We make plastic toys. Our toolroom builds injection moulds that open in one line, without sliding cores, and our people assemble by hand with screwdrivers. We want a remote control dancing toy robot with its own infrared hand controller, for children from six.

The robot should look like a small space character. At the press of a key it walks forward or back, turns, or dances. Its legs, arms and head should move as it goes, and it should talk, play music and light its eyes and chest. Children steer it from wherever they stand, so it must obey from behind as well as in front. It is played with indoors, on tables and hard floors.

Children will twist its head, push its arms round and lean on it. None of that may break it or free a small piece. Parents change the cells, so the cell compartments must need a tool, and nothing may come loose when they are opened. The robot and controller share one gift box.

| Target | Value |
|---|---|
| Yearly volume | 200,000 sets |
| Robot, also in mid-stride | at most 250 high, 180 wide, 120 mm deep |
| Controller | at most 130 x 80 x 40 mm |
| Mass of both, with cells | at most 600 g |
| Cells | AA (up to 14.5 x 50.5 mm); 4.5 V in the robot |
| Speed on a hard floor | at least 75 mm/s |
| Control range | 3 m, from any side |
| Twist on the head | 1.2 N m |
| Press down on the crown | 110 N |
| Safety | EN 71-1, EN IEC 62115 |
| Factory cost, without cells | at most 9 USD a set |

The designer's answer:

**What the play demands**

Seven joints should be seen to move: two hips, two ankles, two shoulders and the neck. The cost aim can't carry a motor and reducer at each. But turning needs the two feet to act separately, so two motors are the least. I look for a mechanism in which two drives move everything.

The loads that size the structure are the child's: 110 N on the crown, 1.2 N m on the head, and a thumb on a toe, for which I take 50 N.

**Gliding boots, not lifted feet**

A robot that lifts its feet must balance on one of them. With the boots 75 mm apart and soles 35 mm wide, a sole's inner edge lies 20 mm from the middle. The body would have to shift at least 20 mm off the middle at every step.

So the boots stay on the floor. Each has two driven 24 mm wheels near the heel and a 9 mm roller under the toe, 46 mm ahead. Slowed in turn, the boots slide past each other and the legs swing. Driven together they glide, and driven against each other they turn the robot.

Motors in the torso would need a drive past a swinging hip and ankle. With them in the boots, only two wires a leg have to cross those joints. A size 130 motor lies lengthwise in a boot 79.5 mm long.

**Keeping the torso upright**

With plain pivots at hip and ankle, the torso could pitch over its boots. A link in each leg, parallel to the line from hip to ankle and 12 mm behind it, keeps the torso parallel to the soles.

The legs must also not sway the same way together. An upright acetal rocker in the torso has a cross arm with four balls. Two lie in forks on the thighs, 32 mm above the hips, and hold the legs in opposite phase. Two lie in forks on the shoulder cranks and swing the arms. The rocker's top is keyed in the neck and turns the head. When the head turns 15 degrees, the leg balls move 22.2 x sin 15 = 5.7 mm, and so the legs swing 10.2 degrees. The arms swing 21.5 degrees.

**Drive**

The gearbox reduces 3 x 4 x 4 = 48 to 1. On 4.5 V the motor gives 0.74 mN m at 3,400 rpm. At 65 % efficiency that is 23 mN m at the axle, or 1.9 N at the tyres of each boot, at about 70 rpm and 88 mm/s.

- Reaching that speed in a quarter of a second takes 0.365 kg x 0.088 / 0.25 = 0.13 N. Rolling drag, taken as 5 % of the weight, adds 0.18 N.
- The wheels of one boot carry about 1.5 N of the robot's weight. Even at a friction of 1 they slip at 1.5 N, before the motor is overloaded. Normal play needs no clutch. If a child leans on the robot the motors can stall, at 0.38 A each. Their 0.76 A won't trip the 1 A fuse, so the chips must cut them off.
- I estimate 5 mN m at the neck and 10 at each shoulder, still to be tested. At the hips that is (5 x 15 + 2 x 10 x 21.5) / 10.2 = 50 mN m. At a friction of 1, grip allows 1.5 N x 53.5 mm = 80 mN m at each hip; one boot alone needs a friction of 0.62.

Nylon and acetal gears alternate, so that every mesh pairs the two. The same gearbox fits both boots and needs no second set of moulds.

**Legs that can be leaned on**

Both thighs turn on one 4 mm pin of 23MnB4 steel. Half the press, 55 N, acts 17.5 mm outside the torso's rib: 0.96 N m, or 153 MPa in the pin.

The link is stamped from 1.5 mm S355. If the robot is held up and a thumb puts 50 N on the toe, 48.5 mm before the ankle, it carries 50 x 48.5 / 12 = 202 N. It bows 10 mm forward to pass the knee, which brings it to about 184 MPa. ABS of that section would break.

A notch in each thigh stops on the 3 mm link pin at 11.2 degrees. If the press spreads the boots until the legs meet these stops, they share 110 N x 53.5 mm x sin 11.2 = 1.14 N m.

**Arms and head that can be forced**

Each shoulder crank is a slit acetal ring that grips an octagon on the arm. It should slip at about 0.05 N m, an eighth of what the rocker's cross arm bears, and click round in steps of 45 degrees.

The neck has a lug in front and one behind, which stop on torso ribs. At 11.9 mm from the axis, 1.2 N m is 101 N. If one lug took it all on its 2.7 x 1.5 mm contact, that would be 25 MPa.

**Cells, sound and signals**

Three AA cells give the 4.5 V. An odd number doesn't divide between two boots, and in the head they would lie 77 mm higher. They stand side by side in the back, in a bay 45.4 mm wide. The controller has two cells in its handle. Both doors have a captive M2.5 screw in a brass insert. Both bays use the same two kinds of contact plate.

A receiver behind the visor would see only forward. It sits under a tinted crown cap at the top of the head and looks up and all round. The speaker and power switch are in the back of the head, and the main board is behind the chest shield.

Motor, speaker, switch, receiver, lamps, plugs and screws are bought. On the main board only the two motor plugs are alike, and swapping them only reverses the turns. Wires pass the hips with slack, and the neck is hollow for the head's leads.

**Shells for plain moulds**

At 200,000 sets moulding pays for every shell. ABS takes the colours and holds tapping screws. Only the inner boots, which carry the links' posts and hold no threads, are polycarbonate. Head, torso and arms part into front and back, legs and boots into inner and outer halves. Stubs, bores and openings then lie across the seam or along the mould's opening, and no sliding core is needed. Walls are 1.8 mm in head and torso and 1.6 mm in the limbs. Where core and cavity shut on each other at the boots' openings, the edges lean 3.5 degrees.

**Building and opening it**

1. Gearboxes go into boots and boots into legs, with the links. The arms are closed round their fingers.
2. The head is closed round ears, crown cap and rocker.
3. The legs go on the hip pin, caps are pressed on its ends, and the link pin is added.
4. The chest takes its shield, then lies face down and takes board, head, legs and arms. Forks are hooked on the rocker's balls and swung into place.
5. The leads are plugged, and the back goes on with five screws. Its ribs hold pins and links, so these need no clips.

Taking off the back opens the torso for repair.

**Check against the brief**

- Volume: moulding, stamping and heading suit it; cavities and assembly hours have still to be worked out.
- Robot size: met; 220 high, 160 wide, 95.5 deep standing and about 106 in mid-stride, within 250 x 180 x 120.
- Controller: met; 118 x 72 x 35 mm, within 130 x 80 x 40.
- Mass: met on paper. The budget is 456 g, 365 of it for the robot, as in the sums above; an estimate piece by piece gives about 520 g. To be weighed.
- Cells and voltage: met; three AA cells, 4.5 V. The largest fit, at a pitch of 15 mm between ledges 51 mm apart.
- Speed: met by calculation when both boots drive together, 88 mm/s at rated torque; not shown in a walk, which reaches 75 with nothing to spare, so its speeds must be set higher. With the boots pulsed in turn the torso would go at half a boot's speed, 88 / 2 = 44 mm/s, and miss the target. So the chips are to keep both boots going forward and slow each in turn to 62 mm/s, which gives (88 + 62) / 2 = 75 mm/s. The boots then pass each other by 4 x 53.5 x sin 10.2 = 38 mm a step, in 38 / (88 - 62) = 1.5 s, still to be timed on a hard floor, also with unequal motors, which could cut the swing short.
- Range from any side: to be tested.
- Head twist: to be tested; 25 MPa at the lug.
- Pushed arms and small pieces: not shown; the clutches' slip and a pull on caps, discs and tyres must be tested.
- Crown press: to be tested as a whole; 153 MPa in the hip pin. The ABS shelf under the crown cap must first be thickened: 55 N x 5 mm on 14.4 x 1.6 mm gives about 45 MPa, where it yields.
- Safety standards: to be tested; the door screws are captive.
- Moulds without sliding cores: met by the way the pieces are split.
- Screwdrivers only: missed; pressing, staking, gluing and soldering are needed too. I have still to ask you about these.
- Dancing, voice and lights: the chips' programs are still to be written.
- Gift box: not drawn yet.
- Cost: not costed; pieces and labour must be priced against 9 USD. Two motors for seven joints, one gearbox for both boots, shared contacts and timed motion without position sensors serve it.

Weak spots, still open:

- The gearcases clear the floor by 1.1 mm, so a rug will stop the robot.
- The heel skids stand 0.8 mm up, 17 mm behind the axle. A hard start rocks it back 2.7 degrees, so the motors are ramped.
- In ABS the moulded post under the link would be near its limit with 50 N on a toe, and could snap under a child. So the inner boots are moulded in polycarbonate, about 1.4 times as strong but dearer. A toe has still to be loaded with 50 N to test them.
- If head and legs are forced against each other, the rocker's stem twists, by up to about 30 degrees; its stress must be worked out.
- With all play taken up, the thumb passes the hip cap by an estimated 0.7 mm, to be checked against the moulds' tolerances.

design.py (build123d, millimetres) builds the pieces and their assembly, and ends with product, the parts list, where each made piece names the folder of its shop programs. Its other words: bodies: what moves as one, the first standing still; joins: how the copies of a body hold; joints: a tree, each at 0 in the pose drawn; stops: copies that meet at the end of a range; loops: pins that close a linkage; couples: gears, screws, belts and cables; rolls: how it runs on the floor; cables: drawn only; order: each copy with the way it comes from, and how far; show: about six seconds of the product at work; along: threaded on before the wire is fixed; beside: lies by the product; bends: pressed aside as the other moves; yearly: how many are made in a year; spec: the ratings, loads, sizes and flows of such a product; drives: what moves each axis. Part 1 of 4:

FILE: design.py
"""Infrared walking and dancing toy robot with its hand controller.

Each boot holds a gearmotor. A link in each leg keeps the torso parallel to the soles, and a rocker in the
torso holds the legs in opposite phase, swings the arms against them and turns the head.

Every shell is drawn as it lies in its mould: the parting is the XY plane, Y is up on the robot, and "side"
(1 or -1) says on which side of the parting the half lies.
"""

import functools
import math
from bisect import bisect
from collections import namedtuple
from itertools import accumulate

from build123d import *


# ---- Moulding
WALL = 1.8  # head and torso
THIN_WALL = 1.6  # limbs and controller
RIB = 1.2  # at its tip
DRAFT = 1
RIB_DRAFT, RIB_END_R = 0.6, 0.4
SHUT_OFF = 3.5  # the lean of edges along which a mould's halves shut on each other
CORNER_R, ROOT_R, ROOT_L = 0.8, 0.5, 10  # inside corners between walls; those at the roots of ribs and bosses, from that length on
RELIEF = 0.6  # how far panels stand out or lie back
LENS_PROUD, LENS_SUNK = 1.0, 0.5  # visor, shield and grips, against the shell's face
FIT = 0.15  # play a side between mouldings
PRESS = 0.03  # a bore under its shaft; the shaft's knurl stands 0.12 a side above that and is not drawn
TYRE_STRETCH = 0.5
PIN_CHAMFER = 0.2
FRONT, REAR = 1, -1
OUTER, INNER = 1, -1

Screw = namedtuple("Screw", "d length head head_h pilot boss")
SMALL = Screw(2.2, 6.5, 4.2, 1.8, 1.75, 4.6)  # pan-head tapping screws
LARGE = Screw(2.6, 8, 4.9, 2.2, 2.05, 5.5)
SPIGOT = 1  # each boss enters the other half by so much
SEAT = 2.6  # screw heads lie so far from the parting
STUD_D, STUD_HEAD_D, STUD_HEAD_H, STUD_GRIP = 2.4, 4.2, 1, 4.5  # heat-staked pegs

# ---- Axes
LEG_X = 37.5
LEG_Y = -5
ANKLE_Z = 18.5
HIP_Z = 72
SHOULDER_Z = 122
HEAD_Z = 173
NECK_SWING = 15
ARM_STOP, HIP_STOP = 22.5, 11.2  # a degree past their swing
AXLE_Y = 7
LINK_BACK, LINK_UP = 12, 10.5  # from hip and ankle to the eyes of the leg link
ROCKER_Z = 104
HIP, ANKLE = (LEG_Y, HIP_Z), (LEG_Y, ANKLE_Z)
LINK_TOP, LINK_FOOT = (LEG_Y + LINK_BACK, HIP_Z + LINK_UP), (LEG_Y + LINK_BACK, ANKLE_Z + LINK_UP)

# ---- Head, about its centre
HEAD_LONG, HEAD_R = 56.5, 42  # half axes of its ellipsoid
CHIN = -37.5
EAR_X = 44  # where the shell ends
EAR_RING_R, EAR_R, EAR_NUB_R = 25, 19.3, 9.3
EAR_BACK, EAR_FLANGE, EAR_RING_TOP, EAR_TOP = 39.5, 1.3, 49, 58
GATE_FLAT = 0.7  # on the ring's flange, so that the gate's stub clears the head's groove
EAR_KEY_W, EAR_KEY_H = 1.2, 1  # keeps ear and ring from turning
CREST_W, CREST_L, CREST_H = 37, 56, 0.8
CROWN_R, CROWN_TOP, CROWN_FOOT = 11.5, 47, 36.6
VISOR = ((0, 13.3), (8.5, 15.3), (16.5, 19.3), (25, 21), (33.5, 18.9), (40, 12), (42.4, 2), (40.4, -7.7), (33.8, -15), (24, -17.4), (15.5, -15.2), (8, -11.8), (0, -10.3))
EYE_X, EYE_UP, EYE_D, IRIS_D = 24, 2, 25.5, 18
VISOR_STUDS = tuple((s * EYE_X, EYE_UP + t * 14.5) for s in (1, -1) for t in (1, -1))
MOUTH = ((0, -22), (15.5, -22), (14.5, -26.5), (6, -28.7), (0, -28.7))
HEAD_SCREWS = tuple((s * 23, t * 28) for s in (1, -1) for t in (1, -1))
NECK_R, NECK_FLANGE_R, NECK_FOOT = 9, 11, -42
NECK_LUG_W, NECK_LUG_R, NECK_STOP_T = 6, 14.5, 2.2
POST_UNDER, POST_OVER = 2, 0.5  # the web in the neck, from the chin
SPEAKER_UP, SPEAKER_SEAT = 8, 32
SWITCH_UP, SWITCH_SEAT, SWITCH_WELL_W, SWITCH_WELL_H = -18, 32, 16, 10
EYE_BOARD_W, EYE_BOARD_H, EYE_BOARD_AT, EYE_BOARD_HOLE_X = 58, 20, 25, 9.5
EYE_BOARD_SCREWS = ((EYE_BOARD_HOLE_X, EYE_UP), (-EYE_BOARD_HOLE_X, EYE_UP))
CROWN_SHELF_W, CROWN_PEG_D = 14, 1.6
RECEIVER_SEAT = 43  # under the crown cap, where it sees all round

# ---- Torso: height, half width, then depth and fullness in front and behind
TORSO = ((57, 9, 8, 2.2, 10, 2.4), (59, 19, 15.5, 2.4, 18, 2.8), (63, 26, 22, 2.6, 24, 3.4), (70, 32, 27, 2.9, 28, 4), (80, 36.5, 30, 3.2, 29.3, 4), (92, 38, 30.5, 3.4, 29.3, 3.8),
         (105, 38, 29.5, 3.5, 29.3, 3.8), (115, 37.5, 27, 3.5, 29.3, 3.8), (123, 35.5, 23.3, 3.4, 28, 3.8), (130, 31.5, 20, 3, 24.5, 3.2), (135, 24.5, 17.5, 2.4, 19, 2.4))
TORSO_TOP = TORSO[-1][0]
COLLAR = ((0, 122.8), (15, 124.4), (20, 120.7), (28, 122.6), (42, 125), (42, 140), (0, 140))
COLLAR_PLATE = ((0, 128.7), (15, 129.7), (16, 140), (0, 140))
COLLAR_STUD = (20.8, 126.3)
APRON = ((0, 60.5), (8, 61.8), (16, 67), (21, 75.3), (23.3, 83), (25.5, 90), (29, 94.7), (33.3, 97.8), (42, 101))
SHIELD = ((0, 119.3), (10, 118.6), (19, 116.8), (25.5, 114), (27.8, 107.5), (26.2, 101), (21, 93.6), (13.5, 86.6), (7, 82.6), (0, 81.2))
SHIELD_STUDS = ((18, 111), (-18, 111), (0, 86))
HIP_ROOF = ((-40, 74), (-23, 79), (-5, 88.9), (0, 89.2, 0), (7, 88.8), (19, 83), (24, 74))  # y, z; it falls from the seam by 3 degrees or more
HIP_SIDE = ((27.5, 41), (26.2, 19), (21, 12), (20.3, 0), (20.7, -7), (26.2, -14), (26.9, -26))  # x, depth; it leans likewise
PELVIS_X, PELVIS_T, PELVIS_TOP = 20, {FRONT: 2, REAR: 3}, {FRONT: 85, REAR: 90}  # the ribs that carry hip pin and link pin, from their outer faces
SLOT_FLARE = 10  # each flank of a pin's slot
SHOULDER_RIBS, SHOULDER_RIB_FOOT = ((23.7, 25.6), (29.2, 31.2)), 111  # an arm's two bearings
SHELF_Z = 76.5  # the rocker's foot bearing
ROCKER_R, ROCKER_WAIST_R, ROCKER_ROD_R, ROCKER_BALL_R = 2, 1.7, 1.3, 1.9
ROCKER_KEY_W, ROCKER_KEY_T = 5, 2.4
TORSO_SCREWS = ((31, 94), (-31, 94), (17, 129), (-17, 129), (0, 62.5))
MAIN_BOARD_W, MAIN_BOARD_H, MAIN_BOARD_Z, MAIN_BOARD_AT, MAIN_BOARD_HOLE_X = 46, 34, 103, 17, 19
MAIN_BOARD_SCREWS = ((MAIN_BOARD_HOLE_X, MAIN_BOARD_Z), (-MAIN_BOARD_HOLE_X, MAIN_BOARD_Z))

# ---- Cell bays, for AA (IEC LR6: 14.5 x 50.5 at most)
CELL_D, CELL_L, CELL_PITCH = 14.3, 50.3, 15
BAY_L, BAY_DEEP, BAY_FLOOR, BAY_LEDGE, BAY_RIM = 55.4, 15.2, 1.6, 1.2, 1.2
CELL_UP = 7.6
SADDLE_Y, SADDLE_T, SADDLE_H = 14, 1.4, 4
DOOR_T, DOOR_TONGUE, TONGUE_W = 1.6, 1.5, 7
DOOR_END = BAY_L / 2 + 2
DOOR_SCREW_Y = BAY_L / 2 + 4
DOOR_SCREW_D, DOOR_SCREW_PITCH, DOOR_SCREW_L, DOOR_HEAD_D, DOOR_HEAD_H = 2.5, 0.45, 8, 4.6, 1.3  # captive, as EN IEC 62115 asks
WAIST_D, WAIST_L, RETAINER_D, RETAINER_T = 1.9, 5, 4.4, 0.3
DOOR_SEAT, DOOR_BOSS_D = 1.1, 7.4
INSERT_D, INSERT_L, INSERT_AT = 3.5, 4, BAY_DEEP - 3.5  # sunk, so that the undone thread has room under the door
Bay = namedtuple("Bay", "cells middle floor")
TORSO_BAY, REMOTE_BAY = Bay(3, 96, 13.2), Bay(2, 38, 2.2)
STRIP_T, CONTACT_W, CONTACT_H, PILOT_D = 0.4, 12, 15, 2
PIP_D, PIP_H = 3, 1.2  # the plus pole bears on it, and at the minus pole it centres the spring
SPRING_WIRE, SPRING_FOOT_D, SPRING_TIP_D, SPRING_TURNS = 0.5, 8, 3.2, 4.5  # free length 8; 4.6 N on the longest cell, 3.4 N on the shortest
SPRING_FITTED = BAY_L - 2 * STRIP_T - PIP_H - CELL_L
BARB = ((2, 0), (4.5, 0.2), (5, 0))  # height, and how far it stands out from the plate's edge
TAG_W, TAG_L, TAG_HOLE = 2.6, 5, 1

# ---- Arm: rows are height, inner and outer edge, depth, and fullness at each edge
BALL_X, BALL_R, BALL_FLAT = 40, 12, 31.3
UPPER_ARM = ((89, 56.5, 74.5, 10, 2.2, 2.2), (99, 51.5, 76.5, 12.3, 2.3, 2.2), (107, 47.5, 76.3, 12.6, 2.3, 2.2), (115, 44.5, 72, 12, 2.3, 2.2),
             (123, 43, 64, 9.6, 2.2, 2.2), (128, 43, 56, 6.6, 2, 2), (130.5, 43, 50, 3.4, 2, 2))
FIST = ((72, 64.5, 75.5, 10.3, 3.4, 3), (76, 62, 77.3, 11.5, 3, 2.6), (80, 55.5, 78, 12, 2.5, 2.3), (86, 53.5, 78.4, 12.4, 2.3, 2.2), (92, 56, 77, 11, 2.2, 2.2),
        (97, 59, 74, 8.6, 2, 2), (103, 60, 72, 7, 2, 2))
THUMB = ((73.8, 56.4, 57.8, 9.4, 3, 3), (75.8, 56.2, 58.8, 10.4, 3, 3), (78, 56.3, 60.2, 10.8, 3, 3), (81.5, 57, 60.5, 9, 3, 3))  # it reaches back to the seam
CUFF = ((45, 90.8), (85, 99.2))  # its lower edge
CUFF_H = 5.5
SHOULDER_PAD = ((33.5, 140), (33.5, 122), (40, 115.2), (44.3, 116.5), (45.3, 124), (46.8, 140))
PAD_GROOVE = ((43.3, 127), (43.2, 123.6), (42.5, 118.4), (40.3, 117.6), (40.6, 116.9), (43.1, 117.8), (43.9, 123.6), (44, 127))
ARM_SOCKET = ((40, 110), (44.5, 111), (52.3, 120.3), (53.8, 121.3), (53.2, 126.5), (51, 133), (40, 133))  # the upper arm lies back round the ball
ARM_PANEL = ((54.5, 102), (74.6, 106.4), (70.8, 115), (62, 110.5))
HAND_PLATE = ((71.8, 77), (85, 75.5), (85, 94.5), (71.8, 93), (70.8, 85))
HAND_PLATE_H = 1.6
FINGER = ((72.4, 70.6, 4.4, 5.2), (70.5, 69, 4.4, 5), (68.5, 66.8, 4.2, 4.6), (66.8, 64.6, 3.2, 3.4))  # height, x, thickness, width
FINGER_PITCH = 6
FINGER_SLOT = 2.3  # at its ends, where it locates the fingers
ARM_SCREWS = ((60, 113), (66, 87))
STUB_D, STUB_BORE, STUB_PLAY, STUB_END = 8.5, 4.5, 0.2, SHOULDER_RIBS[0][0]
CLUTCH_FLATS, CLUTCH_CORNERS = 10.5, 11.1  # an octagon on the stub
CRANK_R, CRANK_T, CRANK_NECK, CRANK_SLIT, CRANK_GRIP = 7.2, 3, 5, 1.2, 0.06
ARM_FORK_X, LEG_FORK_X, FORK_T, FORK_W, FORK_SLOT = 27.4, 22.2, 2.6, 9.4, 4.05

# ---- Leg and boot: rows are height, front and back edge, half width, and fullness at each edge
THIGH = ((56, -15, 6, 11, 2, 2), (64, -17.3, 8.5, 13.5, 2, 2), (71, -17.5, 9.5, 14.2, 2, 2), (78, -15.3, 7.5, 12.2, 2, 2), (81.5, -11.5, 3.5, 8.5, 2, 2), (83, -7.5, -0.5, 4, 2, 2))
KNEE = ((46, -21, 10.5, 15.8, 2.1, 2.1), (56, -20, 10, 15.2, 2.1, 2.1), (61, -19, 9.2, 14.4, 2.1, 2.1), (64, -15.5, 6.5, 11.8, 2, 2))
SHIN = ((2, -32, 24, 22, 3.2, 3.2), (16, -35, 24, 22.6, 3.2, 3.2), (26, -36, 21, 22.4, 2.9, 2.9), (35, -33, 16.5, 20.8, 2.6, 2.4), (43, -27, 13.3, 18.7, 2.3, 2.2), (56, -17, 8, 12.8, 2, 2))
SKIRT = ((-50, 42), (-33, 38, 8), (-26.2, 31, 14), (-22, 20, 20), (-18, 6.6, 4), (1, 6.2, 9), (8.5, 14, 9), (9, 30, 10), (13, 38, 5), (30, 41))  # its lower edge: y, z, radius
SHIN_BAND = ((-50, 64), (-23.6, 46, 1.5), (-24.8, 38.5, 20), (-20.3, 26, 30), (-16, 12, 6), (-5, 12), (-5, 16), (14, 16), (14, -5), (-50, -5))
SHIN_BAND_H = 1
SHIN_PANEL = ((-10.5, 46), (-13.7, 29.5), (-6, 32.8, 10), (1, 29.5), (1.5, 45))
SHIN_VENTS, SHIN_PIT, SKIRT_VENT = ((-21, 39.4), (-19.6, 35)), (-0.8, 33.3), (3.4, 12)
KNEE_PLATE = ((-14.8, 61), (-15.8, 54), (-8, 50), (0, 50.5), (0, 61))
THIGH_SCREW, SHIN_SCREW = (-15, 76.5), (-23, 40.5)
CALF_SCREW = (6.5, 43)
LINK_WAY = ((-8, 58.5), (1, 54.5), (7, 54), (15, 57), (15, 91), (-1.2, 91), (-1.2, 68.5), (-8, 64.5))
LEG_FORK_AT = LEG_FORK_X - LEG_X
HIP_BOSS_D, HIP_TUBE_D = 11, 7.2
HIP_WEBS = (((-7.5, 71.1), 180), ((-4.2, 69.5), 218))  # where each leaves the hip's tube, and its direction
HIP_WEB_T, HIP_WEB_L, HIP_WEB_AT = 1.4, 18, 6  # they end short of the seam, where the wires pass
FORK_WAY = ((LEG_Y - 4.7, HIP_Z + 0.5), (11.8, HIP_Z + 0.5), (11.8, 79), (FORK_W / 2 + 0.8, 87), (FORK_W / 2 + 0.8, ROCKER_Z + 4.5), (-FORK_W / 2 - 0.8, ROCKER_Z + 4.5),
            (-FORK_W / 2 - 0.8, ROCKER_Z - 6))
HIP_PIN_D, LINK_PIN_D, HIP_PAD, HIP_CAP_R = 4, 3, 14.3, 6
HIP_SEAT_D, HIP_SEAT_L = 3, 3.6  # the knurled ends are stepped down, and pass through the legs untouched
ANKLE_PAD, ANKLE_PAD_D, ANKLE_DISC_R, ANKLE_STUB_D, ANKLE_PEG_D = 23.9, 21.6, 8.8, 6, 3.4
EMBLEM, EMBLEM_TURN = ((0, 4.8, 0.8), (-1.9, -0.5, 5), (-5.2, -5.4, 1.2), (0, -8.3, 6), (5.2, -5.4, 1.2), (1.9, -0.5, 5)), -22  # in relief on the ankle discs
LINK_X, LINK_T, LINK_PEG_D, LINK_POST_D, LINK_RIB_PITCH, LINK_BEND_R, LINK_PLAY = -9.9, 1.5, 4.4, 6.6, 4, 8, 0.2  # X from the leg's middle
LINK = ((*LINK_FOOT, 8.2), (-0.5, 37.5, 7), (-2.8, 48, 7), (-3, 58, 7), (5.3, 67, 7), (*LINK_TOP, 7))  # y, z, width
LINK_EYES = ((LINK_FOOT, LINK_PEG_D + LINK_PLAY), (LINK_TOP, LINK_PIN_D + LINK_PLAY))
HIP_PIN_L = 2 * (LEG_X + HIP_PAD) - 0.6
LINK_PIN_L = 2 * (LEG_X + LINK_X) + LINK_T + 4.3
LINK_FLOAT, KEEPER_OVER, KEEPER_LEAD = 0.5, (LINK_PIN_D / 2 + 0.4, 3.5), 0.7  # the ribs beside the link's upper eye: play, heights over the pin, lead-in
BOOT = ((2, -50.5, 23.5, 17.5, 2.6, 3.6), (5, -53, 25.5, 19.3, 2.6, 3.6), (12, -53.5, 26, 19.8, 2.5, 3.6), (19, -50.5, 26, 19.4, 2.4, 3.5), (25, -44, 24.5, 18, 2.3, 3.2),
        (30, -34, 21, 14.8, 2.3, 3), (32.5, -24, 16.5, 10.5, 2.3, 2.8))
SOLE_Z, SOLE_LINE_Z = BOOT[0][0], 7.8
SOLE_NOTCH = ((-40, 0), (-35.5, 7.2), (-23.5, 7.2), (-18, 0))
TOE_CREASE, TOE_CREASE_L = (-27, 21.6), 13
BOOT_SCREWS = ((-47.5, 6.8), (-21, 28), (20.6, 21.7))
WHEEL_R, RIM_R, WHEEL_W, WHEEL_HUB, WHEEL_X = 12, 9.5, 3.9, 0.5, 9.2
TREAD_AT, BEAD_W, BEAD_H = (WHEEL_HUB + WHEEL_W) / 2, 1.2, 0.8  # a bead round the rim keeps the tyre from walking off
AXLE_L = 2 * (WHEEL_X + WHEEL_W)
AXLE_SEAT_D, AXLE_SEAT_L = 1.6, WHEEL_W - 0.3  # the knurled ends are stepped down, and pass through bearings and gears untouched
SKID_Y, SKID_Z = 24, 0.8
ROLLER_Y, ROLLER_R, ROLLER_W, ROLLER_PIN_L = -39, 4.5, 9, 24
ROLLER = (ROLLER_Y, ROLLER_R)

# ---- Gearbox, about the axle, the motor toward -X
MODULE, PINION_TEETH, CROWN_TEETH, SMALL_TEETH, LARGE_TEETH = 0.5, 8, 24, 9, 36
SHIFT, BACKLASH = 0.4, 0.06
CENTRES = MODULE * (SMALL_TEETH + LARGE_TEETH) / 2
COUNTER_ANGLE = 102
COUNTER = (CENTRES * math.cos(math.radians(COUNTER_ANGLE)), CENTRES * math.sin(math.radians(COUNTER_ANGLE)))
GEARBOX_TILT = 5
SHAFT_D, RUN_BORE, GEAR_PIN_L, GEAR_HUB_D = 2, 2.2, 16, 4.4
CASE_OUT, CASE_WALL, CASE_R = 8.2, 1.4, 10.9
CASE_IN = CASE_OUT - RIB
CROWN_ROOT = MODULE * (PINION_TEETH / 2 + SHIFT + 1.1)
CROWN_BACK = CROWN_ROOT + 1
GEAR_END = CASE_IN - 0.5  # room for the stubs of the gears' gates; only their hubs meet the case, at its thrust faces
COUNTER_WEB = GEAR_END - 1.1  # the floor of the counter gear's recess
OUTPUT_FACE = (-6.1, -3.2)
CASE_SCREWS, CASE_EAR_D, CASE_BOSS_D = ((-18, 11.8), (13.5, -1)), 6.6, 5.9
CLIP_X, CLIP_Y, CLIP_Z = -35, 8, 9.4  # where the case grips the motor's wires
CASE_STUBS, CASE_STUB_D, CASE_STUB_TOP = ((-22, 0), (-34, 0)), 3, 14.6
MOTOR_X, PINION_L = -14, 4.5

# ---- Controller: height, half width, then depth and fullness in front and behind
REMOTE_HANDLE = ((0, 13, 7, 2.6, 10, 3), (2, 17.5, 9.5, 2.8, 13.5, 3.4), (8, 22, 11.5, 2.8, 16.3, 3.8), (16, 25, 12.3, 2.8, 17, 3.8), (28, 26.4, 12.5, 2.8, 17, 3.8),
                 (45, 24.3, 12.3, 2.8, 17, 3.8), (62, 21.3, 11.3, 2.8, 16.6, 3.8), (72, 20, 10, 2.8, 14.5, 3.6))
REMOTE_HEAD = ((58.5, 14, 7, 2.6, 9, 2.6), (62, 21, 10.8, 3, 13.5, 2.8), (67, 26.5, 12.6, 3.4, 16.3, 3), (74, 31, 13, 3.8, 17.5, 3), (85, 32.6, 13, 4, 17.5, 3), (97, 31.3, 13, 3.8, 16.5, 3),
               (104, 26.8, 12, 3.2, 14, 2.8), (109.5, 18.5, 9.3, 2.6, 10.5, 2.4), (112, 11, 6.3, 2.2, 7, 2.2), (113, 5.5, 4.4, 2, 4.6, 2))
REMOTE_TOP = REMOTE_HEAD[-1][0]
REMOTE_CROWN, REMOTE_HEEL, SIDE_BEZEL = (37, 19), (37, 5.4), (15.6, 24.5)  # ovals in relief
KEYS_Y, PANEL_W, PANEL_H = 84.5, 57, 36
SIDE_KEY = ((12.3, -13.2, 1.5), (21, -8.5, 12), (25.3, 0, 9), (21, 8.5, 12), (12.3, 13.2, 1.5))
WALK_KEY = ((-9.3, 3, 0.8), (9.3, 3, 0.8), (5.8, 13.8, 1.5), (-5.8, 13.8, 1.5))
WALK_KEY_BITE = 6.4
SIDE_KEY_AT, WALK_KEY_AT = 17.5, 10  # their contacts
BUTTON_Y, BUTTON_D, LAMP_Y = 47.5, 11, 105
KEY_TOP, KEY_FLANGE, KEY_FLANGE_T, KEY_TRAVEL = 15, 9, 1.1, 0.8
GRIP = ((21.3, 58.3), (14.5, 47.5), (11, 32), (13.3, 17.5), (21.8, 8))
GRIP_GROOVES = ((47, 17.5), (36.5, 14.7), (26.5, 14.5), (16.5, 17))  # height, inner end
SIDE_CAP_H, SIDE_CAP_W, SIDE_CAP_FOOT, SIDE_CAP_TOP = 21, 13, 27.8, 36
REMOTE_BOARD_AT, REMOTE_BOARD_T = 0.3, 1.2
REMOTE_BOARD = ((0, 39), (10, 39), (10, 72), (25, 72), (25, 97), (9, 97), (9, 108.8), (0, 108.8))
REMOTE_BOARD_SCREWS = ((0, 60), (0, KEYS_Y))
REMOTE_SCREWS = ((16, 102.5), (-16, 102.5), (21.6, 26), (-21.6, 26))
MAT_T, DOME_R, DOME_H = 1, 4, 3.6
PILL_D, PILL_T, PILL_GAP = 3, 0.5, 0.6  # it meets its contact before the key's travel ends
CONTACTS = ((SIDE_KEY_AT, KEYS_Y), (-SIDE_KEY_AT, KEYS_Y), (0, KEYS_Y + WALK_KEY_AT), (0, KEYS_Y - WALK_KEY_AT), (0, BUTTON_Y))
MAT_AT = REMOTE_BOARD_AT + REMOTE_BOARD_T
DOME_TOP = MAT_AT + DOME_H
REMOTE_PLACE = Location((125, 26, 0), (0, 0, 24))

# ---- Electrics
MOTOR_D, MOTOR_FLATS, MOTOR_L, MOTOR_CAP = 20.1, 15.1, 25, 5  # can of size 130
MOTOR_BOSS, MOTOR_BOSS_H, MOTOR_SHAFT_L, MOTOR_TAG_X, MOTOR_TAG_L = 6.1, 1.6, 9, 6.6, 3
SPEAKER_D, SPEAKER_H, SPEAKER_TAG = 28, 5, (1.4, -8.9, -3.9)
SWITCH_L, SWITCH_W, SWITCH_H, SWITCH_TRAVEL = 12.7, 6.9, 8, 4
SWITCH_LEVER_L, SWITCH_LEVER_W, SWITCH_LEVER_H, SWITCH_PIN_PITCH, SWITCH_PIN_L = 4, 3, 5, 4.7, 3.2
EMITTER_Y, EMITTER_LEGS, INDICATOR_AT, LEG_PITCH = 109.4, 3, 7.6, 2.54
RECEIVER_W, RECEIVER_L, RECEIVER_T, RECEIVER_LENS_R, RECEIVER_LENS_H = 6, 7, 3.9, 2.4, 1.7  # TSOP4838
RECEIVER_LEGS_AT, RECEIVER_LEGS_END = 8.3, -10  # bent down beside the crown cap's shelf
BOARD_T, BOARD_HOLE, BOARD_CORNER = 1.6, 2.4, 1.5
Series = namedtuple("Series", "pitch end wide high mated")  # end: from the last pin to the socket's end; mated: its height with the plug in
ZH, PH, XH = Series(1.5, 1.5, 3.5, 4.5, 5.6), Series(2, 1.95, 4.5, 6, 8), Series(2.5, 2.45, 5.75, 7, 9.8)  # JST
Socket = namedtuple("Socket", "at series ways")
SOCKETS = {  # on the main board's back; only the two motors' plugs are alike, so that no lead fits where it does harm
    "battery": Socket((-5.2, -13), XH, 2), "switch": Socket((15, 13), PH, 3), "left motor": Socket((13, -13), PH, 2), "right motor": Socket((-13, -13), PH, 2),
    "speaker": Socket((6.5, 13), ZH, 2), "eyes": Socket((-9, 13), PH, 4)}
EYE_SOCKET, RECEIVER_SOCKET = (0, -6.5), (0, 6)  # on the eye board's back
REMOTE_SOCKET = (16, 94)  # on the controller board's back
WIRE_D, WIRE_BEND, WIRE_PITCH, NECK_WAY_X = 0.9, 3.2, 1.3, 5.4


# ---------------------------------------------------------------- outlines and plain bodies

def tan(degrees):
    return math.tan(math.radians(degrees))


def both_sides(half):
    """A whole outline from its right half, which starts and ends on the centre line."""
    return (*half, *((-p[0], *p[1:]) for p in half[-2:0:-1]))


def flipped(points, s):
    return tuple((s * p[0], *p[1:]) for p in points)


def outline(points, radius=0):
    """A face from corners (x, y) or (x, y, radius), its corners rounded."""
    corners, edges, runs = [Vector(p[0], p[1]) for p in points], [], []
    for k, (point, corner) in enumerate(zip(points, corners)):
        back, on = corners[k - 1] - corner, corners[(k + 1) % len(corners)] - corner
        half, r = math.radians(back.get_angle(on)) / 2, point[2] if len(point) > 2 else radius
        if not r or half > 1.55:
            runs.append((corner, corner))
            continue
        reach = min(r / math.tan(half), 0.48 * back.length, 0.48 * on.length)
        r, back, on = reach * math.tan(half), back.normalized(), on.normalized()
        runs.append((corner + back * reach, corner + on * reach))
        edges.append(Edge.make_three_point_arc(runs[-1][0], corner + (back + on).normalized() * (r / math.sin(half) - r), runs[-1][1]))
    edges += [Edge.make_line(runs[k - 1][1], runs[k][0]) for k in range(len(runs))]
    return Face(Wire(edges))


def smooth(points, grow=0):
    """A face inside a closed curve through the points, which run clockwise."""
    ring = [Vector(p) for p in points]
    out = [Vector(0, 0, 1).cross(ring[(k + 1) % len(ring)] - ring[k - 1]).normalized() for k in range(len(ring))]
    return Face(Wire([Edge.make_spline([p + n * grow for p, n in zip(ring, out)], periodic=True)]))


def grown(face, by):
    return Face(face.outer_wire().offset_2d(by, kind=Kind.INTERSECTION))


def rect(x0, x1, y0, y1, radius=0):
    return outline(((x0, y0), (x1, y0), (x1, y1), (x0, y1)), radius)


def disc(at, d):
    return Face(Wire.make_circle(d / 2, Plane((*at, 0))))


def prism(face, z0, z1, draft=0):
    """The face carried from z0 to z1; it narrows on its way by the draft, or widens if that is negative."""
    if not draft:
        return Solid.extrude(face.translate((0, 0, z0)), (0, 0, z1 - z0))
    far = grown(face, -abs(z1 - z0) * tan(draft))
    return Solid.make_loft([face.outer_wire().translate((0, 0, z0)), far.outer_wire().translate((0, 0, z1))], ruled=True)


def peg(at, d, z0, z1, draft=0):
    """A round pin of d at z0, drafted like a prism."""
    base, length = Plane((*at, z0), z_dir=(0, 0, z1 - z0)), abs(z1 - z0)
    return Solid.make_cone(d / 2, d / 2 - length * tan(draft), length, base) if draft else Solid.make_cylinder(d / 2, length, base)


def rib(x0, x1, y0, y1, side, tip=-1, radius=0):
    """A rib that thickens from its tip to the shell; radius: of its upright edges, round which a fillet at its root runs on."""
    return prism(rect(x0, x1, y0, y1, radius), side * tip, side * 45, -RIB_DRAFT)


def notch(x0, x1, y0, y1, depth, side):
    """An opening at the parting. Its sizes hold at its floor, and its edges lean as a shut-off does."""
    return prism(rect(x0, x1, y0, y1), side * depth, -side, -SHUT_OFF)


def across(face, x0, x1):
    """A face drawn as (depth, height), carried along X."""
    return Solid.extrude(Plane((x0, 0, 0), x_dir=(0, 0, 1), z_dir=(-1, 0, 0)) * face, (x1 - x0, 0, 0))


def upright(face, y0, y1):
    """A face drawn as (x, depth), carried along Y."""
    return Solid.extrude(Plane((0, y0, 0), x_dir=(1, 0, 0), z_dir=(0, -1, 0)) * face, (0, y1 - y0, 0))


def half_space(side, start=0):
    return prism(rect(-150, 150, -150, 250), side * start, side * 100)


def one(shapes):
    """The result of a boolean as one shape."""
    solids = shapes.solids()
    return solids[0] if len(solids) == 1 else Compound(solids)


def nearest(sketch, *points):
    """The corners of a sketch at these points."""
    return [sketch.vertices().sort_by_distance(point)[0] for point in points]


def roots(room, *skins):
    """The edges along which the ribs, bosses and walls last cut from a room stand on its shell."""
    walls = [skin.faces().sort_by(SortBy.AREA)[-1] for skin in skins]
    return [edge for edge in room.edges(Select.NEW) if edge.length > ROOT_L and min(wall.distance_to(edge @ 0.5) for wall in walls) < 0.01]


def depth_of(solid, at, side, radius=0):
    """How far from the parting a body ends, at the shallowest place of a circle."""
    spots = [(at[0] + radius * c, at[1] + radius * s) for c, s in ((1, 0), (0, 1), (-1, 0), (0, -1))] if radius else [at]
    return min(max(side * p.Z for p, _ in solid.find_intersection_points(Axis((*spot, 0), (0, 0, side)))) for spot in spots)


# ---------------------------------------------------------------- sculpted bodies

@functools.cache
def slopes(rows):
    rates = [[(v - u) / (b[0] - a[0]) for u, v in zip(a, b)] for a, b in zip(rows, rows[1:])]
    return [rates[0], *([2 * p * q / (p + q) if p * q > 0 else 0 for p, q in zip(a, b)] for a, b in zip(rates, rates[1:])), rates[-1]]


def row_at(rows, height):
    """The row at any height, on curves that pass through the given ones and never overshoot them."""
    k = min(max(bisect([r[0] for r in rows], height) - 1, 0), len(rows) - 2)
    step = rows[k + 1][0] - rows[k][0]
    t = min(max((height - rows[k][0]) / step, 0), 1)
    return [(1 + 2 * t) * (1 - t) ** 2 * a + t * (1 - t) ** 2 * step * p + t * t * (3 - 2 * t) * b + t * t * (t - 1) * step * q
            for a, b, p, q in zip(rows[k], rows[k + 1], slopes(rows)[k], slopes(rows)[k + 1])]


def section(height, x0, x1, depth, n0, n1, side, tilt):
    """Half an outline, from half a millimetre beyond the parting; n: 2 an ellipse, 4 nearly square."""
    middle, half, depth = (x0 + x1) / 2, (x1 - x0) / 2, depth + 0.5
    lean, fine = depth * tan(1.5), []
    for k in range(201):
        c, s, n = math.cos(k * math.pi / 200), math.sin(k * math.pi / 200), n1 if k < 100 else n0
        rise = abs(s) ** (2 / n) if 0 < k < 200 else 0
        z = depth * rise - 0.5
        fine.append(Vector(middle + (half - lean * rise) * math.copysign(abs(c) ** (2 / n), c), height + tilt * z, side * z))
    run = [0, *accumulate((b - a).length for a, b in zip(fine, fine[1:]))]
    spots = [(bisect(run, s := run[-1] * k / 12) - 1, s) for k in range(1, 12)]
    points = [fine[0], *(fine[i] + (fine[i + 1] - fine[i]) * ((s - run[i]) / (run[i + 1] - run[i])) for i, s in spots), fine[-1]]
    ways = [Vector(-lean, way * tilt * depth, way * side * depth).normalized() * (run[-1] / 12) for way in (1, -1)]
    return Wire([Edge.make_spline(points, ways, parameters=list(range(13)), scale=False), Edge.make_line(points[-1], points[0])])


@functools.cache
def hull(rows, side, inset=0, count=16):
    """Half a smooth body through rows (height, x0, x1, depth, n0, n1), with drafted ends; inset moves its skin in or out."""
    low, high, turns = rows[0][0] + inset, rows[-1][0] - inset, [k * math.pi / 16 for k in range(-8, 9)]
    pick, fine = max if inset > 0 else min, []
    for k in range(161):
        height = low + (high - low) * k / 160
        near = [(row_at(rows, height + inset * math.sin(a)), inset * math.cos(a)) for a in turns]
        x0, x1, depth = (s * pick(s * r[i] + d for r, d in near) for i, s in ((1, 1), (2, -1), (3, -1)))
        fine.append((height, x0, x1, depth, *row_at(rows, height)[4:]))
    run = [0, *accumulate(math.hypot(b[0] - a[0], max(abs(b[i] - a[i]) for i in (1, 2, 3))) for a, b in zip(fine, fine[1:]))]
    wires = []
    for k in range(count + 1):
        s = run[-1] * k / count
        i = min(bisect(run, s) - 1, 159)
        t = (s - run[i]) / (run[i + 1] - run[i])
        wires.append(section(*(a + (b - a) * t for a, b in zip(fine[i], fine[i + 1])), side, tan(DRAFT) * (1 - 2 * k / count)))
    return one(Solid.make_loft(wires) & half_space(side, -0.3 if inset > 0 else 0))


def centred(table, side):
    """Rows for one half of a body that is the same left and right."""
    return tuple((r[0], -r[1], r[1], *((r[2], r[3], r[3]) if side == FRONT else (r[4], r[5], r[5]))) for r in table)


def raised(skin, face, side, draft=0):
    """The part of a larger skin that lies over the face: a panel in relief."""
    return one(skin & prism(face, -side, side * 50, draft))


def sunk(skin, face, side):
    """What lies over the face outside a smaller skin: the cutter of a shallow recess."""
    return one(prism(face, -side * 0.2, side * 50) - skin)


# ---------------------------------------------------------------- bosses

def well_bore(screw):
    return screw.head + 0.6


def bosses(spots, screw, side, tip=-1):
    """The posts that screws cut into."""
    return [peg(at, screw.boss, side * tip, side * 45, -RIB_DRAFT) for at in spots]


def wells(spots, screw, side):
    """The tubes in which screw heads lie."""
    return [peg(at, well_bore(screw) + 2 * RIB, -side, side * 45, -RIB_DRAFT) for at in spots]


def tie(at, toward, wide, side, tip=-1):
    """A web that joins a boss to the wall beside it."""
    x, y = at
    return Location((x, y, 0), (0, 0, toward)) * rib(0, 6, -wide / 2, wide / 2, side, tip)


def pilot_holes(spots, screw, side, skin, tip=-SPIGOT):
    """Cored down to the wall, behind a lead-in."""
    ends = [min(depth_of(skin, at, side, screw.pilot / 2) - THIN_WALL, tip + 9.5 * screw.pilot) for at in spots]
    add([peg(at, screw.pilot, side * (tip - 0.1), side * end, RIB_DRAFT) for at, end in zip(spots, ends)], mode=Mode.SUBTRACT)
    add([peg(at, screw.pilot + 0.8, side * (tip - 0.1), side * (tip + 0.4), 45) for at in spots], mode=Mode.SUBTRACT)


def finish_bosses(spots, screw, side, skin):
    add([peg(at, screw.boss - 0.4, side * 0.5, -side * SPIGOT, 2) for at in spots])
    pilot_holes(spots, screw, side, skin)


def finish_wells(spots, screw, side):
    add([peg(at, well_bore(screw), side * SEAT, side * 50, -RIB_DRAFT) for at in spots], mode=Mode.SUBTRACT)
    add([peg(at, screw.boss - 0.2, -side * 0.5, side * SPIGOT, 2) for at in spots], mode=Mode.SUBTRACT)
    add([peg(at, screw.d + 0.3, 0, side * (SEAT + 1)) for at in spots], mode=Mode.SUBTRACT)


def stud_seat(skin, at):
    """Where the head of a staked peg lies, from the parting."""
    return round(depth_of(skin, at, FRONT) - STUD_GRIP, 1)


def studs(spots, skin, staked):
    """Pegs behind a lens; as moulded they are longer, by what makes the head."""
    for at in spots:
        seat = stud_seat(skin, at)
        if staked:
            add([peg(at, STUD_D, seat + STUD_GRIP + 0.1, seat, RIB_DRAFT), peg(at, STUD_HEAD_D, seat, seat - STUD_HEAD_H)])
        else:
            tip_d = STUD_D - 2 * (STUD_GRIP + 2) * tan(RIB_DRAFT)
            add(peg(at, STUD_D, seat + STUD_GRIP + 0.1, seat - STUD_HEAD_H * (STUD_HEAD_D / tip_d) ** 2, RIB_DRAFT))


def stud_holes(spots, skin):
    add([peg(at, STUD_D + 0.2, stud_seat(skin, at) + STUD_GRIP + 2, stud_seat(skin, at) - 0.1, RIB_DRAFT) for at in spots], mode=Mode.SUBTRACT)


def honeycomb(pitch, reach):
    rows = round(reach / pitch / math.sin(math.pi / 3))
    return [((i + j % 2 / 2) * pitch, j * pitch * math.sin(math.pi / 3)) for j in range(-rows, rows + 1) for i in range(-rows - 1, rows + 1)]


def dimples(spots, skin, radius=2.2, deep=0.35):
    """The moulded pattern of a lens."""
    hits = [max(skin.find_intersection_points(Axis((*at, 0), (0, 0, 1))), key=lambda hit: hit[0].Z) for at in spots]
    add([Solid.make_sphere(radius, Plane(point + normal * (radius - deep), z_dir=(0, 1, 0), x_dir=(0, 0, 1))) for point, normal in hits], mode=Mode.SUBTRACT)


def turned(points, axis=Axis.Z):
    """A body of revolution from corners (radius, height) or (radius, height, corner radius), about Z, or about Y as drawn."""
    face = outline(points)
    return Solid.revolve(Plane.XZ * face if axis == Axis.Z else face, 360, axis)


def one_face(shapes):
    return shapes.faces()[0]


# ---------------------------------------------------------------- head

@functools.cache
def head_skin(side, inset=0):
    """Half the head's ellipsoid between the ears, cut flat under the chin."""
    long, r, end = HEAD_LONG - inset, HEAD_R - inset, EAR_X + 2
    start = math.degrees(math.acos(end / long))
    arc = Edge.make_ellipse(long, r, start_angle=start, end_angle=180 - start)
    face = Face(Wire([arc, *Wire.make_polygon([arc @ 1, (-end, 0), (end, 0), arc @ 0], close=False).edges()]))
    body = Solid.revolve(face.rotate(Axis.X, -20 * side), 220, Axis((0, 0, 0), (side, 0, 0)))
    ends = EAR_X if inset <= 0 else EAR_X + 1
    return one(body & prism(rect(-ends, ends, CHIN + inset, 60), -side * (0.3 if inset > 0 else 0), side * 50, RIB_DRAFT))


def ear_seats():
    """The hole, the groove for the ring's flange and the bore of the rib behind it, on each side."""
    hole, groove = EAR_RING_R + FIT, EAR_RING_R + EAR_FLANGE + FIT
    face = outline(((36, 0), (36, 19), (EAR_BACK - 0.45, 19), (EAR_BACK, groove), (EAR_BACK + EAR_FLANGE + 0.1, groove), (EAR_BACK + EAR_FLANGE + 0.2, hole), (50, hole), (50, 0)))
    keys = [rib(EAR_BACK - 1, EAR_BACK + EAR_KEY_H - 0.2, -EAR_KEY_W / 2, EAR_KEY_W / 2, side, 19.5) for side in (FRONT, REAR)]
    seat = one(Solid.revolve(face.rotate(Axis.X, 90), 360, Axis.X) - keys)
    return [seat, seat.mirror(Plane.YZ)]


def ear_keyway():
    half = EAR_KEY_W / 2 + FIT
    return prism(rect(-EAR_RING_R - 2, EAR_RING_R + 2, -half, half), EAR_BACK + EAR_KEY_H, EAR_BACK - 1, -DRAFT)


def neck_bore(side):
    """The neck's bore, the web across it, and the web's slots: one takes the rocker's key, two grip the wires."""
    bore = upright(disc((0, 0), 2 * (NECK_R - THIN_WALL)), NECK_FOOT - 2, CHIN + 5)
    web = rib(-NECK_R, NECK_R, CHIN - POST_UNDER, CHIN + POST_OVER, side)
    slot = lambda x, wide, deep: prism(rect(x - wide / 2, x + wide / 2, CHIN - 4, CHIN + 3), -side * 2, side * deep)
    return bore, web, [slot(0, ROCKER_KEY_W + 0.2, ROCKER_KEY_T / 2 + 0.1), *(slot(s * NECK_WAY_X, WIRE_D + 0.1, 2 * WIRE_PITCH) for s in (1, -1))]


def neck_lug(side, low, high):
    """Its flanks lie flat on the torso's stops at the ends of the swing."""
    tip, root = NECK_LUG_W / 2, NECK_LUG_W / 2 + (NECK_LUG_R - NECK_R) * tan(NECK_SWING)
    plan = outline(((-root, side * NECK_R), (root, side * NECK_R), (tip, side * NECK_LUG_R), (-tip, side * NECK_LUG_R)))
    return one(upright(plan, low - 1, high + 1) & prism(rect(-NECK_R, NECK_R, low, high), 0, side * (NECK_LUG_R + 1), RIB_DRAFT))


def crown_hole():
    return upright(disc((0, 0), 2 * (CROWN_R + FIT)), CROWN_FOOT + 0.5, CROWN_TOP + 2)


def head_half(side, inside):
    """What face and back have in common; inside: their own bosses and ribs."""
    bore, web, slots = neck_bore(side)
    seat, under = TORSO_TOP - HEAD_Z - 0.03, TORSO_TOP - WALL - HEAD_Z - 0.45  # the collar bears on the torso, the flange lies under its wall
    with BuildPart() as room:
        add(head_skin(side, WALL))
        add(prism(rect(-EAR_BACK + 1.6, EAR_BACK - 1.6, -60, 60), -side, side * 50, RIB_DRAFT), mode=Mode.INTERSECT)
        fillet(roots(room, head_skin(side, WALL)), CORNER_R)
        add(bore)
        add([web, rib(-CROWN_SHELF_W / 2, CROWN_SHELF_W / 2, CROWN_FOOT - 0.2 - RIB, CROWN_FOOT - 0.2, side, radius=RIB_END_R), *inside], mode=Mode.SUBTRACT)  # the shelf carries the crown cap
        if side == REAR:
            fillet(roots(room, head_skin(side, WALL)), ROOT_R)
    with BuildPart() as half:
        add(head_skin(side))
        crest = upright(Face(Wire([Edge.make_ellipse(CREST_W / 2, CREST_L / 2)])), 20, 50)
        add(one(head_skin(side, -CREST_H) & crest))
        neck = turned(((0, NECK_FOOT - 0.1), (NECK_FLANGE_R, NECK_FOOT + 0.15), (NECK_FLANGE_R, under - 0.1), (NECK_R, under), (NECK_R, seat),
                       (NECK_FLANGE_R, seat + 0.1), (NECK_FLANGE_R, CHIN + 1), (0, CHIN + 1)), Axis.Y)
        add([one(neck & half_space(side)), neck_lug(side, NECK_FOOT + 0.15, under - 0.1)])
        add(room.part, mode=Mode.SUBTRACT)
        add([*ear_seats(), crown_hole(), *slots], mode=Mode.SUBTRACT)
    return half.part


def make_face_shell():
    skin = head_skin(FRONT)
    seats = [peg(at, STUD_HEAD_D + 1, stud_seat(skin, at), 45, -DRAFT) for at in VISOR_STUDS]
    with BuildPart() as shell:
        add(head_half(FRONT, [*bosses(HEAD_SCREWS, LARGE, FRONT), *bosses(EYE_BOARD_SCREWS, SMALL, FRONT, EYE_BOARD_AT + BOARD_T), *seats]))
        add(sunk(head_skin(FRONT, LENS_SUNK), smooth(both_sides(VISOR), FIT), FRONT), mode=Mode.SUBTRACT)
        with BuildSketch(Plane.XY.offset(20)):  # windows for the eyes' light
            with Locations((EYE_X, EYE_UP), (-EYE_X, EYE_UP)):
                Circle(IRIS_D / 2)
        extrude(amount=30, mode=Mode.SUBTRACT)
        add(prism(outline(both_sides(MOUTH), 1), 38, 20, -DRAFT), mode=Mode.SUBTRACT)
        stud_holes(VISOR_STUDS, skin)
        pits = [(x, 35.6 - x * x / 200) for x in range(-9, 10, 3)]  # along the front of the crest
        add([peg(at, 1.2, depth_of(head_skin(FRONT, -CREST_H), at, FRONT) - 0.9, 45) for at in pits], mode=Mode.SUBTRACT)
        finish_bosses(HEAD_SCREWS, LARGE, FRONT, skin)
        pilot_holes(EYE_BOARD_SCREWS, SMALL, FRONT, head_skin(FRONT, LENS_SUNK), EYE_BOARD_AT + BOARD_T)
    return shell.part


def switch_well(grow=0):
    wide, high = SWITCH_WELL_W / 2 + grow, SWITCH_WELL_H / 2 + grow
    return prism(rect(-wide, wide, SWITCH_UP - high, SWITCH_UP + high, 2 + grow), -(SWITCH_SEAT + 1.3 - grow), -45, -3)


def make_head_back():
    ring = peg((0, SPEAKER_UP), SPEAKER_D + 2 * FIT + 2 * RIB, -(SPEAKER_SEAT - 2), -45, -DRAFT)
    body = rect(-SWITCH_L / 2, SWITCH_L / 2, SWITCH_UP - SWITCH_W / 2, SWITCH_UP + SWITCH_W / 2)
    pocket = prism(grown(body, THIN_WALL), 5 - SWITCH_SEAT, -45, -DRAFT)
    with BuildPart() as shell:
        add(head_half(REAR, [*wells(HEAD_SCREWS, LARGE, REAR), one(ring - peg((0, SPEAKER_UP), SPEAKER_D - 1.2, -20, -45, DRAFT)), pocket, switch_well(RIB)]))
        add(peg((0, SPEAKER_UP), SPEAKER_D + 2 * FIT, -SPEAKER_SEAT, 3 - SPEAKER_SEAT, -2), mode=Mode.SUBTRACT)
        with BuildSketch(Plane.XY.offset(-SPEAKER_SEAT)):  # sound holes, and the slot for the switch's lever
            with Locations(*[(x, SPEAKER_UP + y) for x, y in honeycomb(4, 11) if math.hypot(x, y) < 11]):
                Circle(1.1)
            with Locations((0, SWITCH_UP)):
                Rectangle(SWITCH_LEVER_L + SWITCH_TRAVEL + 1, SWITCH_LEVER_W + 1)
        extrude(amount=-15, mode=Mode.SUBTRACT)
        add([prism(grown(body, 0.05), -SWITCH_SEAT, 6 - SWITCH_SEAT, -DRAFT), switch_well()], mode=Mode.SUBTRACT)
        finish_wells(HEAD_SCREWS, LARGE, REAR)
    return shell.part


def make_visor(staked=True):
    skin = head_skin(FRONT, -LENS_PROUD)
    with BuildPart() as visor:
        add(raised(skin, smooth(both_sides(VISOR)), FRONT))
        for s in (1, -1):
            add(raised(head_skin(FRONT, -LENS_PROUD - 0.5), one_face(disc((s * EYE_X, EYE_UP), EYE_D) - disc((s * EYE_X, EYE_UP), IRIS_D)), FRONT))
        add(head_skin(FRONT, LENS_SUNK - 0.02), mode=Mode.SUBTRACT)
        dimples([(s * EYE_X + x, EYE_UP + y) for s in (1, -1) for x, y in honeycomb(3.2, 7) if math.hypot(x, y) < 6.5], skin)
        studs(VISOR_STUDS, head_skin(FRONT), staked)
    return visor.part


def make_mouth():
    lips = outline(both_sides(MOUTH), 1)
    with BuildPart() as mouth:
        add(raised(head_skin(FRONT, 0.9), grown(lips, -0.03), FRONT))
        add(raised(head_skin(FRONT, WALL + 0.03), rect(-18, 18, -30.5, -20, 2), FRONT))  # flange behind the face
        add(one(head_skin(FRONT, WALL + 1.2) + half_space(REAR, -5)), mode=Mode.SUBTRACT)
    return mouth.part


def make_ear_ring():
    foot, top, bore, rim = EAR_BACK + EAR_FLANGE, EAR_RING_TOP, EAR_R + FIT, EAR_RING_R + EAR_FLANGE
    with BuildPart() as ring:
        with BuildSketch(Plane.XZ):
            add(outline(((23.4, EAR_BACK), (rim, EAR_BACK), (rim, foot), (EAR_RING_R, foot), (EAR_RING_R - 0.1, 45.4), (bore + 0.6, top),
                         (bore, top), (bore + 0.05, top - 2), (21.3, top - 2.6, CORNER_R), (23.3, 44.6, CORNER_R))))
        revolve(axis=Axis.Z)
        add([ear_keyway(), prism(rect(-rim, rim, rim - GATE_FLAT, rim + 1), EAR_BACK - 0.1, foot + 0.1, -DRAFT)], mode=Mode.SUBTRACT)
    return ring.part


def make_ear():
    shoulder, step, dome, nub = (EAR_R, 46.8), (19.3, 44.6), (17.7, 49.5), (7, 55.6)  # its inside corners
    with BuildPart() as ear:
        with BuildSketch(Plane.XZ) as profile:
            with BuildLine():
                Polyline((EAR_R - 0.2, 50.4), shoulder, (20.8, 46.3), (20.9, EAR_BACK), (19.4, EAR_BACK), step, (17.8, 45.2), dome)
                ThreePointArc(dome, (13.2, 52.3), (7.6, 54.2))
                Polyline((7.6, 54.2), nub, (0, 55.6), (0, EAR_TOP - 0.2), (3.2, EAR_TOP - 0.2), (3.5, EAR_TOP - 1), (5.2, EAR_TOP - 1), (5.5, EAR_TOP), (7.9, EAR_TOP),
                         (EAR_NUB_R - 0.5, EAR_TOP - 0.7), (EAR_NUB_R, 55.4))
                ThreePointArc((EAR_NUB_R, 55.4), (14.6, 53.4), (EAR_R - 0.2, 50.4))
            make_face()
            fillet(nearest(profile, step, dome, nub), CORNER_R)
            fillet(nearest(profile, shoulder), ROOT_R)
        revolve(axis=Axis.Z)
        add(ear_keyway(), mode=Mode.SUBTRACT)
    return ear.part

def make_crown_cap():
    """Tinted, so that it passes infrared to the receiver inside it."""
    cheek, end, top = RECEIVER_W / 2 + 0.03, RECEIVER_L - RECEIVER_W / 2, CROWN_TOP - THIN_WALL + 0.2
    flange, dome = (CROWN_R, CROWN_FOOT + 1.2), (CROWN_R - 1.6, 42)  # its inside corners
    with BuildPart() as cap:
        with BuildSketch(Plane.XZ) as profile:
            with BuildLine():
                Polyline((CROWN_R - 0.1, 42.8), flange, (CROWN_R + 1.2, CROWN_FOOT + 1.2), (CROWN_R + 1.2, CROWN_FOOT), (CROWN_R - 1.5, CROWN_FOOT), dome)
                TangentArc((0, CROWN_TOP - THIN_WALL), dome, tangent=(1, 0))
                Line((0, CROWN_TOP - THIN_WALL), (0, CROWN_TOP))
                TangentArc((0, CROWN_TOP), (CROWN_R - 0.1, 42.8), tangent=(1, 0))
            make_face()
            fillet(nearest(profile, dome), CORNER_R)
            fillet(nearest(profile, flange), ROOT_R)
        revolve(axis=Axis.Z)
        for s in (1, -1):  # the receiver is glued between two cheeks, against a rib
            add(prism(rect(0, end, s * cheek, s * (cheek + RIB)), RECEIVER_SEAT - 2, top))
        add(prism(rect(end - RIB, end, -cheek, cheek), RECEIVER_SEAT, top))
        add([peg((s * ((CROWN_SHELF_W + CROWN_PEG_D) / 2 + 0.25), 8), CROWN_PEG_D, CROWN_FOOT, CROWN_FOOT - 1.5) for s in (1, -1)])  # they straddle the shelf, and key the cap
    return cap.part


# ---------------------------------------------------------------- cell bays

def bay_place(bay):
    """The middle of a bay's floor in its rear shell; Z points to the door."""
    return Location((0, bay.middle, -bay.floor), (0, 180, 0))


def bay_half(bay):
    return bay.cells * CELL_PITCH / 2 + 0.2


def cell_xs(bay):
    return [(k - (bay.cells - 1) / 2) * CELL_PITCH for k in range(bay.cells)]


def contact_spots(bay):
    """(x, end) of the bridges and of the two terminals, the plus one first: the cells lie in series."""
    xs = cell_xs(bay)
    bridges = [((a + b) / 2, (-1) ** k) for k, (a, b) in enumerate(zip(xs, xs[1:]))]
    return bridges, [(xs[-1], (-1) ** (bay.cells - 1)), (xs[0], -1)]


def bay_frame(bay):
    """The raised frame in which the door slides."""
    half, top = bay_half(bay) + BAY_LEDGE + BAY_RIM, BAY_DEEP + DOOR_T + 0.9
    frame = prism(rect(-half, half, -DOOR_END - DOOR_TONGUE - 0.4 - BAY_RIM, DOOR_END - 0.2, 2), top, -bay.floor + 0.2, -DRAFT)
    return bay_place(bay) * one(frame + peg((0, DOOR_SCREW_Y), DOOR_BOSS_D, BAY_DEEP + 0.5, 8, -DRAFT))


def bay_box(bay):
    """The bay's walls and floor, and the door screw's boss, as they stand inside the shell."""
    half, end = bay_half(bay) + 1.3, BAY_L / 2 + 1.3
    return [bay_place(bay) * s for s in (prism(rect(-half, half, -end, end), -BAY_FLOOR, 30, -RIB_DRAFT), peg((0, DOOR_SCREW_Y), DOOR_BOSS_D - 0.2, INSERT_AT - INSERT_L - 1 - RIB, 30, -RIB_DRAFT))]


def tongue_xs(bay):
    return [s * bay_half(bay) / 2 for s in (1, -1)]


def tongue_pockets(bay):
    """Cored from inside, under the frame's lower rim."""
    half = TONGUE_W / 2 + 0.5
    return [bay_place(bay) * prism(rect(x - half, x + half, -DOOR_END - DOOR_TONGUE - 0.5, -DOOR_END + 0.4), 2, BAY_DEEP + 1.3, RIB_DRAFT) for x in tongue_xs(bay)]


def saddle(bay, y):
    """A rib across the floor, rounded at its root and hollowed for each cell."""
    root = SADDLE_T / 2
    half = ((root - SADDLE_H * tan(DRAFT), SADDLE_H, 0), (root, 0, ROOT_R), (root + 2, 0, 0), (root + 2, -1, 0))
    web = across(outline([(z, y + w, r) for w, z, r in (*half, *flipped(half, -1)[::-1])]), -bay_half(bay) - 1, bay_half(bay) + 1)
    return one(web - [upright(disc((x, CELL_UP), CELL_D + 0.3), y - 3, y + 3) for x in cell_xs(bay)])


def cut_bay(bay):
    half, end = bay_half(bay), BAY_L / 2
    bridges, terminals = contact_spots(bay)
    with BuildPart() as pocket:
        add(prism(rect(-half, half, -end, end), 0, BAY_DEEP + 0.5, -RIB_DRAFT))
        fillet(pocket.edges().group_by(Axis.Z)[0].group_by(SortBy.LENGTH)[-1], CORNER_R)
        for s in (1, -1):  # ledges at the ends, which stop a cell before its spring is solid, and saddles under the cells
            add(prism(rect(-half - 1, half + 1, s * (end - 2.2), s * (end + 1)), -1, BAY_DEEP - 3, RIB_DRAFT), mode=Mode.SUBTRACT)
            add(saddle(bay, s * SADDLE_Y), mode=Mode.SUBTRACT)
        for spots, wide in ((bridges, CONTACT_W + CELL_PITCH), (terminals, CONTACT_W)):  # a T-slot for each contact
            for x, s in spots:
                add(prism(rect(x - wide / 2 - 0.1, x + wide / 2 + 0.1, s * (end - 1), s * end), 0, BAY_DEEP, -RIB_DRAFT))
                add(prism(rect(x - wide / 2 + 1.2, x + wide / 2 - 1.2, s * (end - 3), s * (end - 0.5)), 0, BAY_DEEP, -RIB_DRAFT))
        for x, s in terminals:
            add(prism(rect(x - TAG_W / 2 - 0.3, x + TAG_W / 2 + 0.3, s * (end - 1.2), s * end), -BAY_FLOOR - 1, 0.5))
        add(prism(rect(-half - BAY_LEDGE, half + BAY_LEDGE, -DOOR_END, end + 12), BAY_DEEP, BAY_DEEP + 5, -DRAFT))
        add(peg((0, DOOR_SCREW_Y), RETAINER_D + 0.3, INSERT_AT, BAY_DEEP + 0.1, -RIB_DRAFT))
        add([peg((0, DOOR_SCREW_Y), INSERT_D, INSERT_AT + 0.1, INSERT_AT - INSERT_L), peg((0, DOOR_SCREW_Y), DOOR_SCREW_D + 0.5, INSERT_AT, INSERT_AT - INSERT_L - 1, RIB_DRAFT)])
    add([bay_place(bay) * pocket.part, *tongue_pockets(bay)], mode=Mode.SUBTRACT)


def cell_door(bay):
    with BuildPart() as door:
        with BuildSketch():
            RectangleRounded(2 * (bay_half(bay) + BAY_LEDGE - FIT), 2 * (DOOR_END - FIT), 1)
            with Locations((0, DOOR_SCREW_Y - 1)):
                SlotOverall(DOOR_BOSS_D + 2, DOOR_BOSS_D, rotation=90)
        extrude(amount=DOOR_T)
        with BuildSketch():
            with Locations(*[(x, -DOOR_END) for x in tongue_xs(bay)]):
                RectangleRounded(TONGUE_W, 2 * DOOR_TONGUE, 0.8)
        extrude(amount=1.1)
        with BuildSketch(Plane.XY.offset(DOOR_T)):  # thumb ridges
            with Locations((0, 14)):
                with GridLocations(0, 2.6, 1, 4):
                    SlotOverall(14, 1.1)
        extrude(amount=0.4)
        with Locations((0, DOOR_SCREW_Y, DOOR_T)):
            CounterBoreHole(DOOR_SCREW_D / 2 + 0.1, DOOR_HEAD_D / 2 + 0.2, DOOR_T - DOOR_SEAT)
    return door.part


def make_torso_door():
    return cell_door(TORSO_BAY)


def make_remote_door():
    return cell_door(REMOTE_BAY)


def contact(xs, tag):
    """A plate that stands on the bay's floor at Y = 0, with an embossed pip for each cell."""
    wide = xs[-1] - xs[0] + CONTACT_W
    with BuildPart() as plate:
        with BuildSketch():
            with Locations((0, CONTACT_H / 2)):
                RectangleRounded(wide, CONTACT_H, 0.8)
            for s in (1, -1):  # barbs, which bite into the slot's ends
                add(outline([(s * (wide / 2 + out), y) for y, out in BARB]))
            if tag:
                with Locations((0, -TAG_L / 2 + 0.5)):
                    RectangleRounded(TAG_W, TAG_L + 1, 0.8)
                with Locations((0, -TAG_L + TAG_W / 2)):
                    Circle(TAG_HOLE / 2, mode=Mode.SUBTRACT)
            else:
                with Locations((0, CONTACT_H / 2)):
                    Circle(PILOT_D / 2, mode=Mode.SUBTRACT)
        extrude(amount=STRIP_T, dir=(0, 0, 1))
        for start, mode in ((STRIP_T, Mode.ADD), (0, Mode.SUBTRACT)):
            with Locations(*[(x, CELL_UP, start) for x in xs]):
                Cone(PIP_D / 2 + PIP_H, PIP_D / 2, PIP_H, align=(Align.CENTER, Align.CENTER, Align.MIN), mode=mode)
    return plate.part


def make_bridge_contact():
    return contact((-CELL_PITCH / 2, CELL_PITCH / 2), False)


def make_end_contact():
    return contact((0,), True)


# ---------------------------------------------------------------- torso

def torso_skin(side, inset=0):
    return hull(centred(TORSO, side), side, inset, 20)
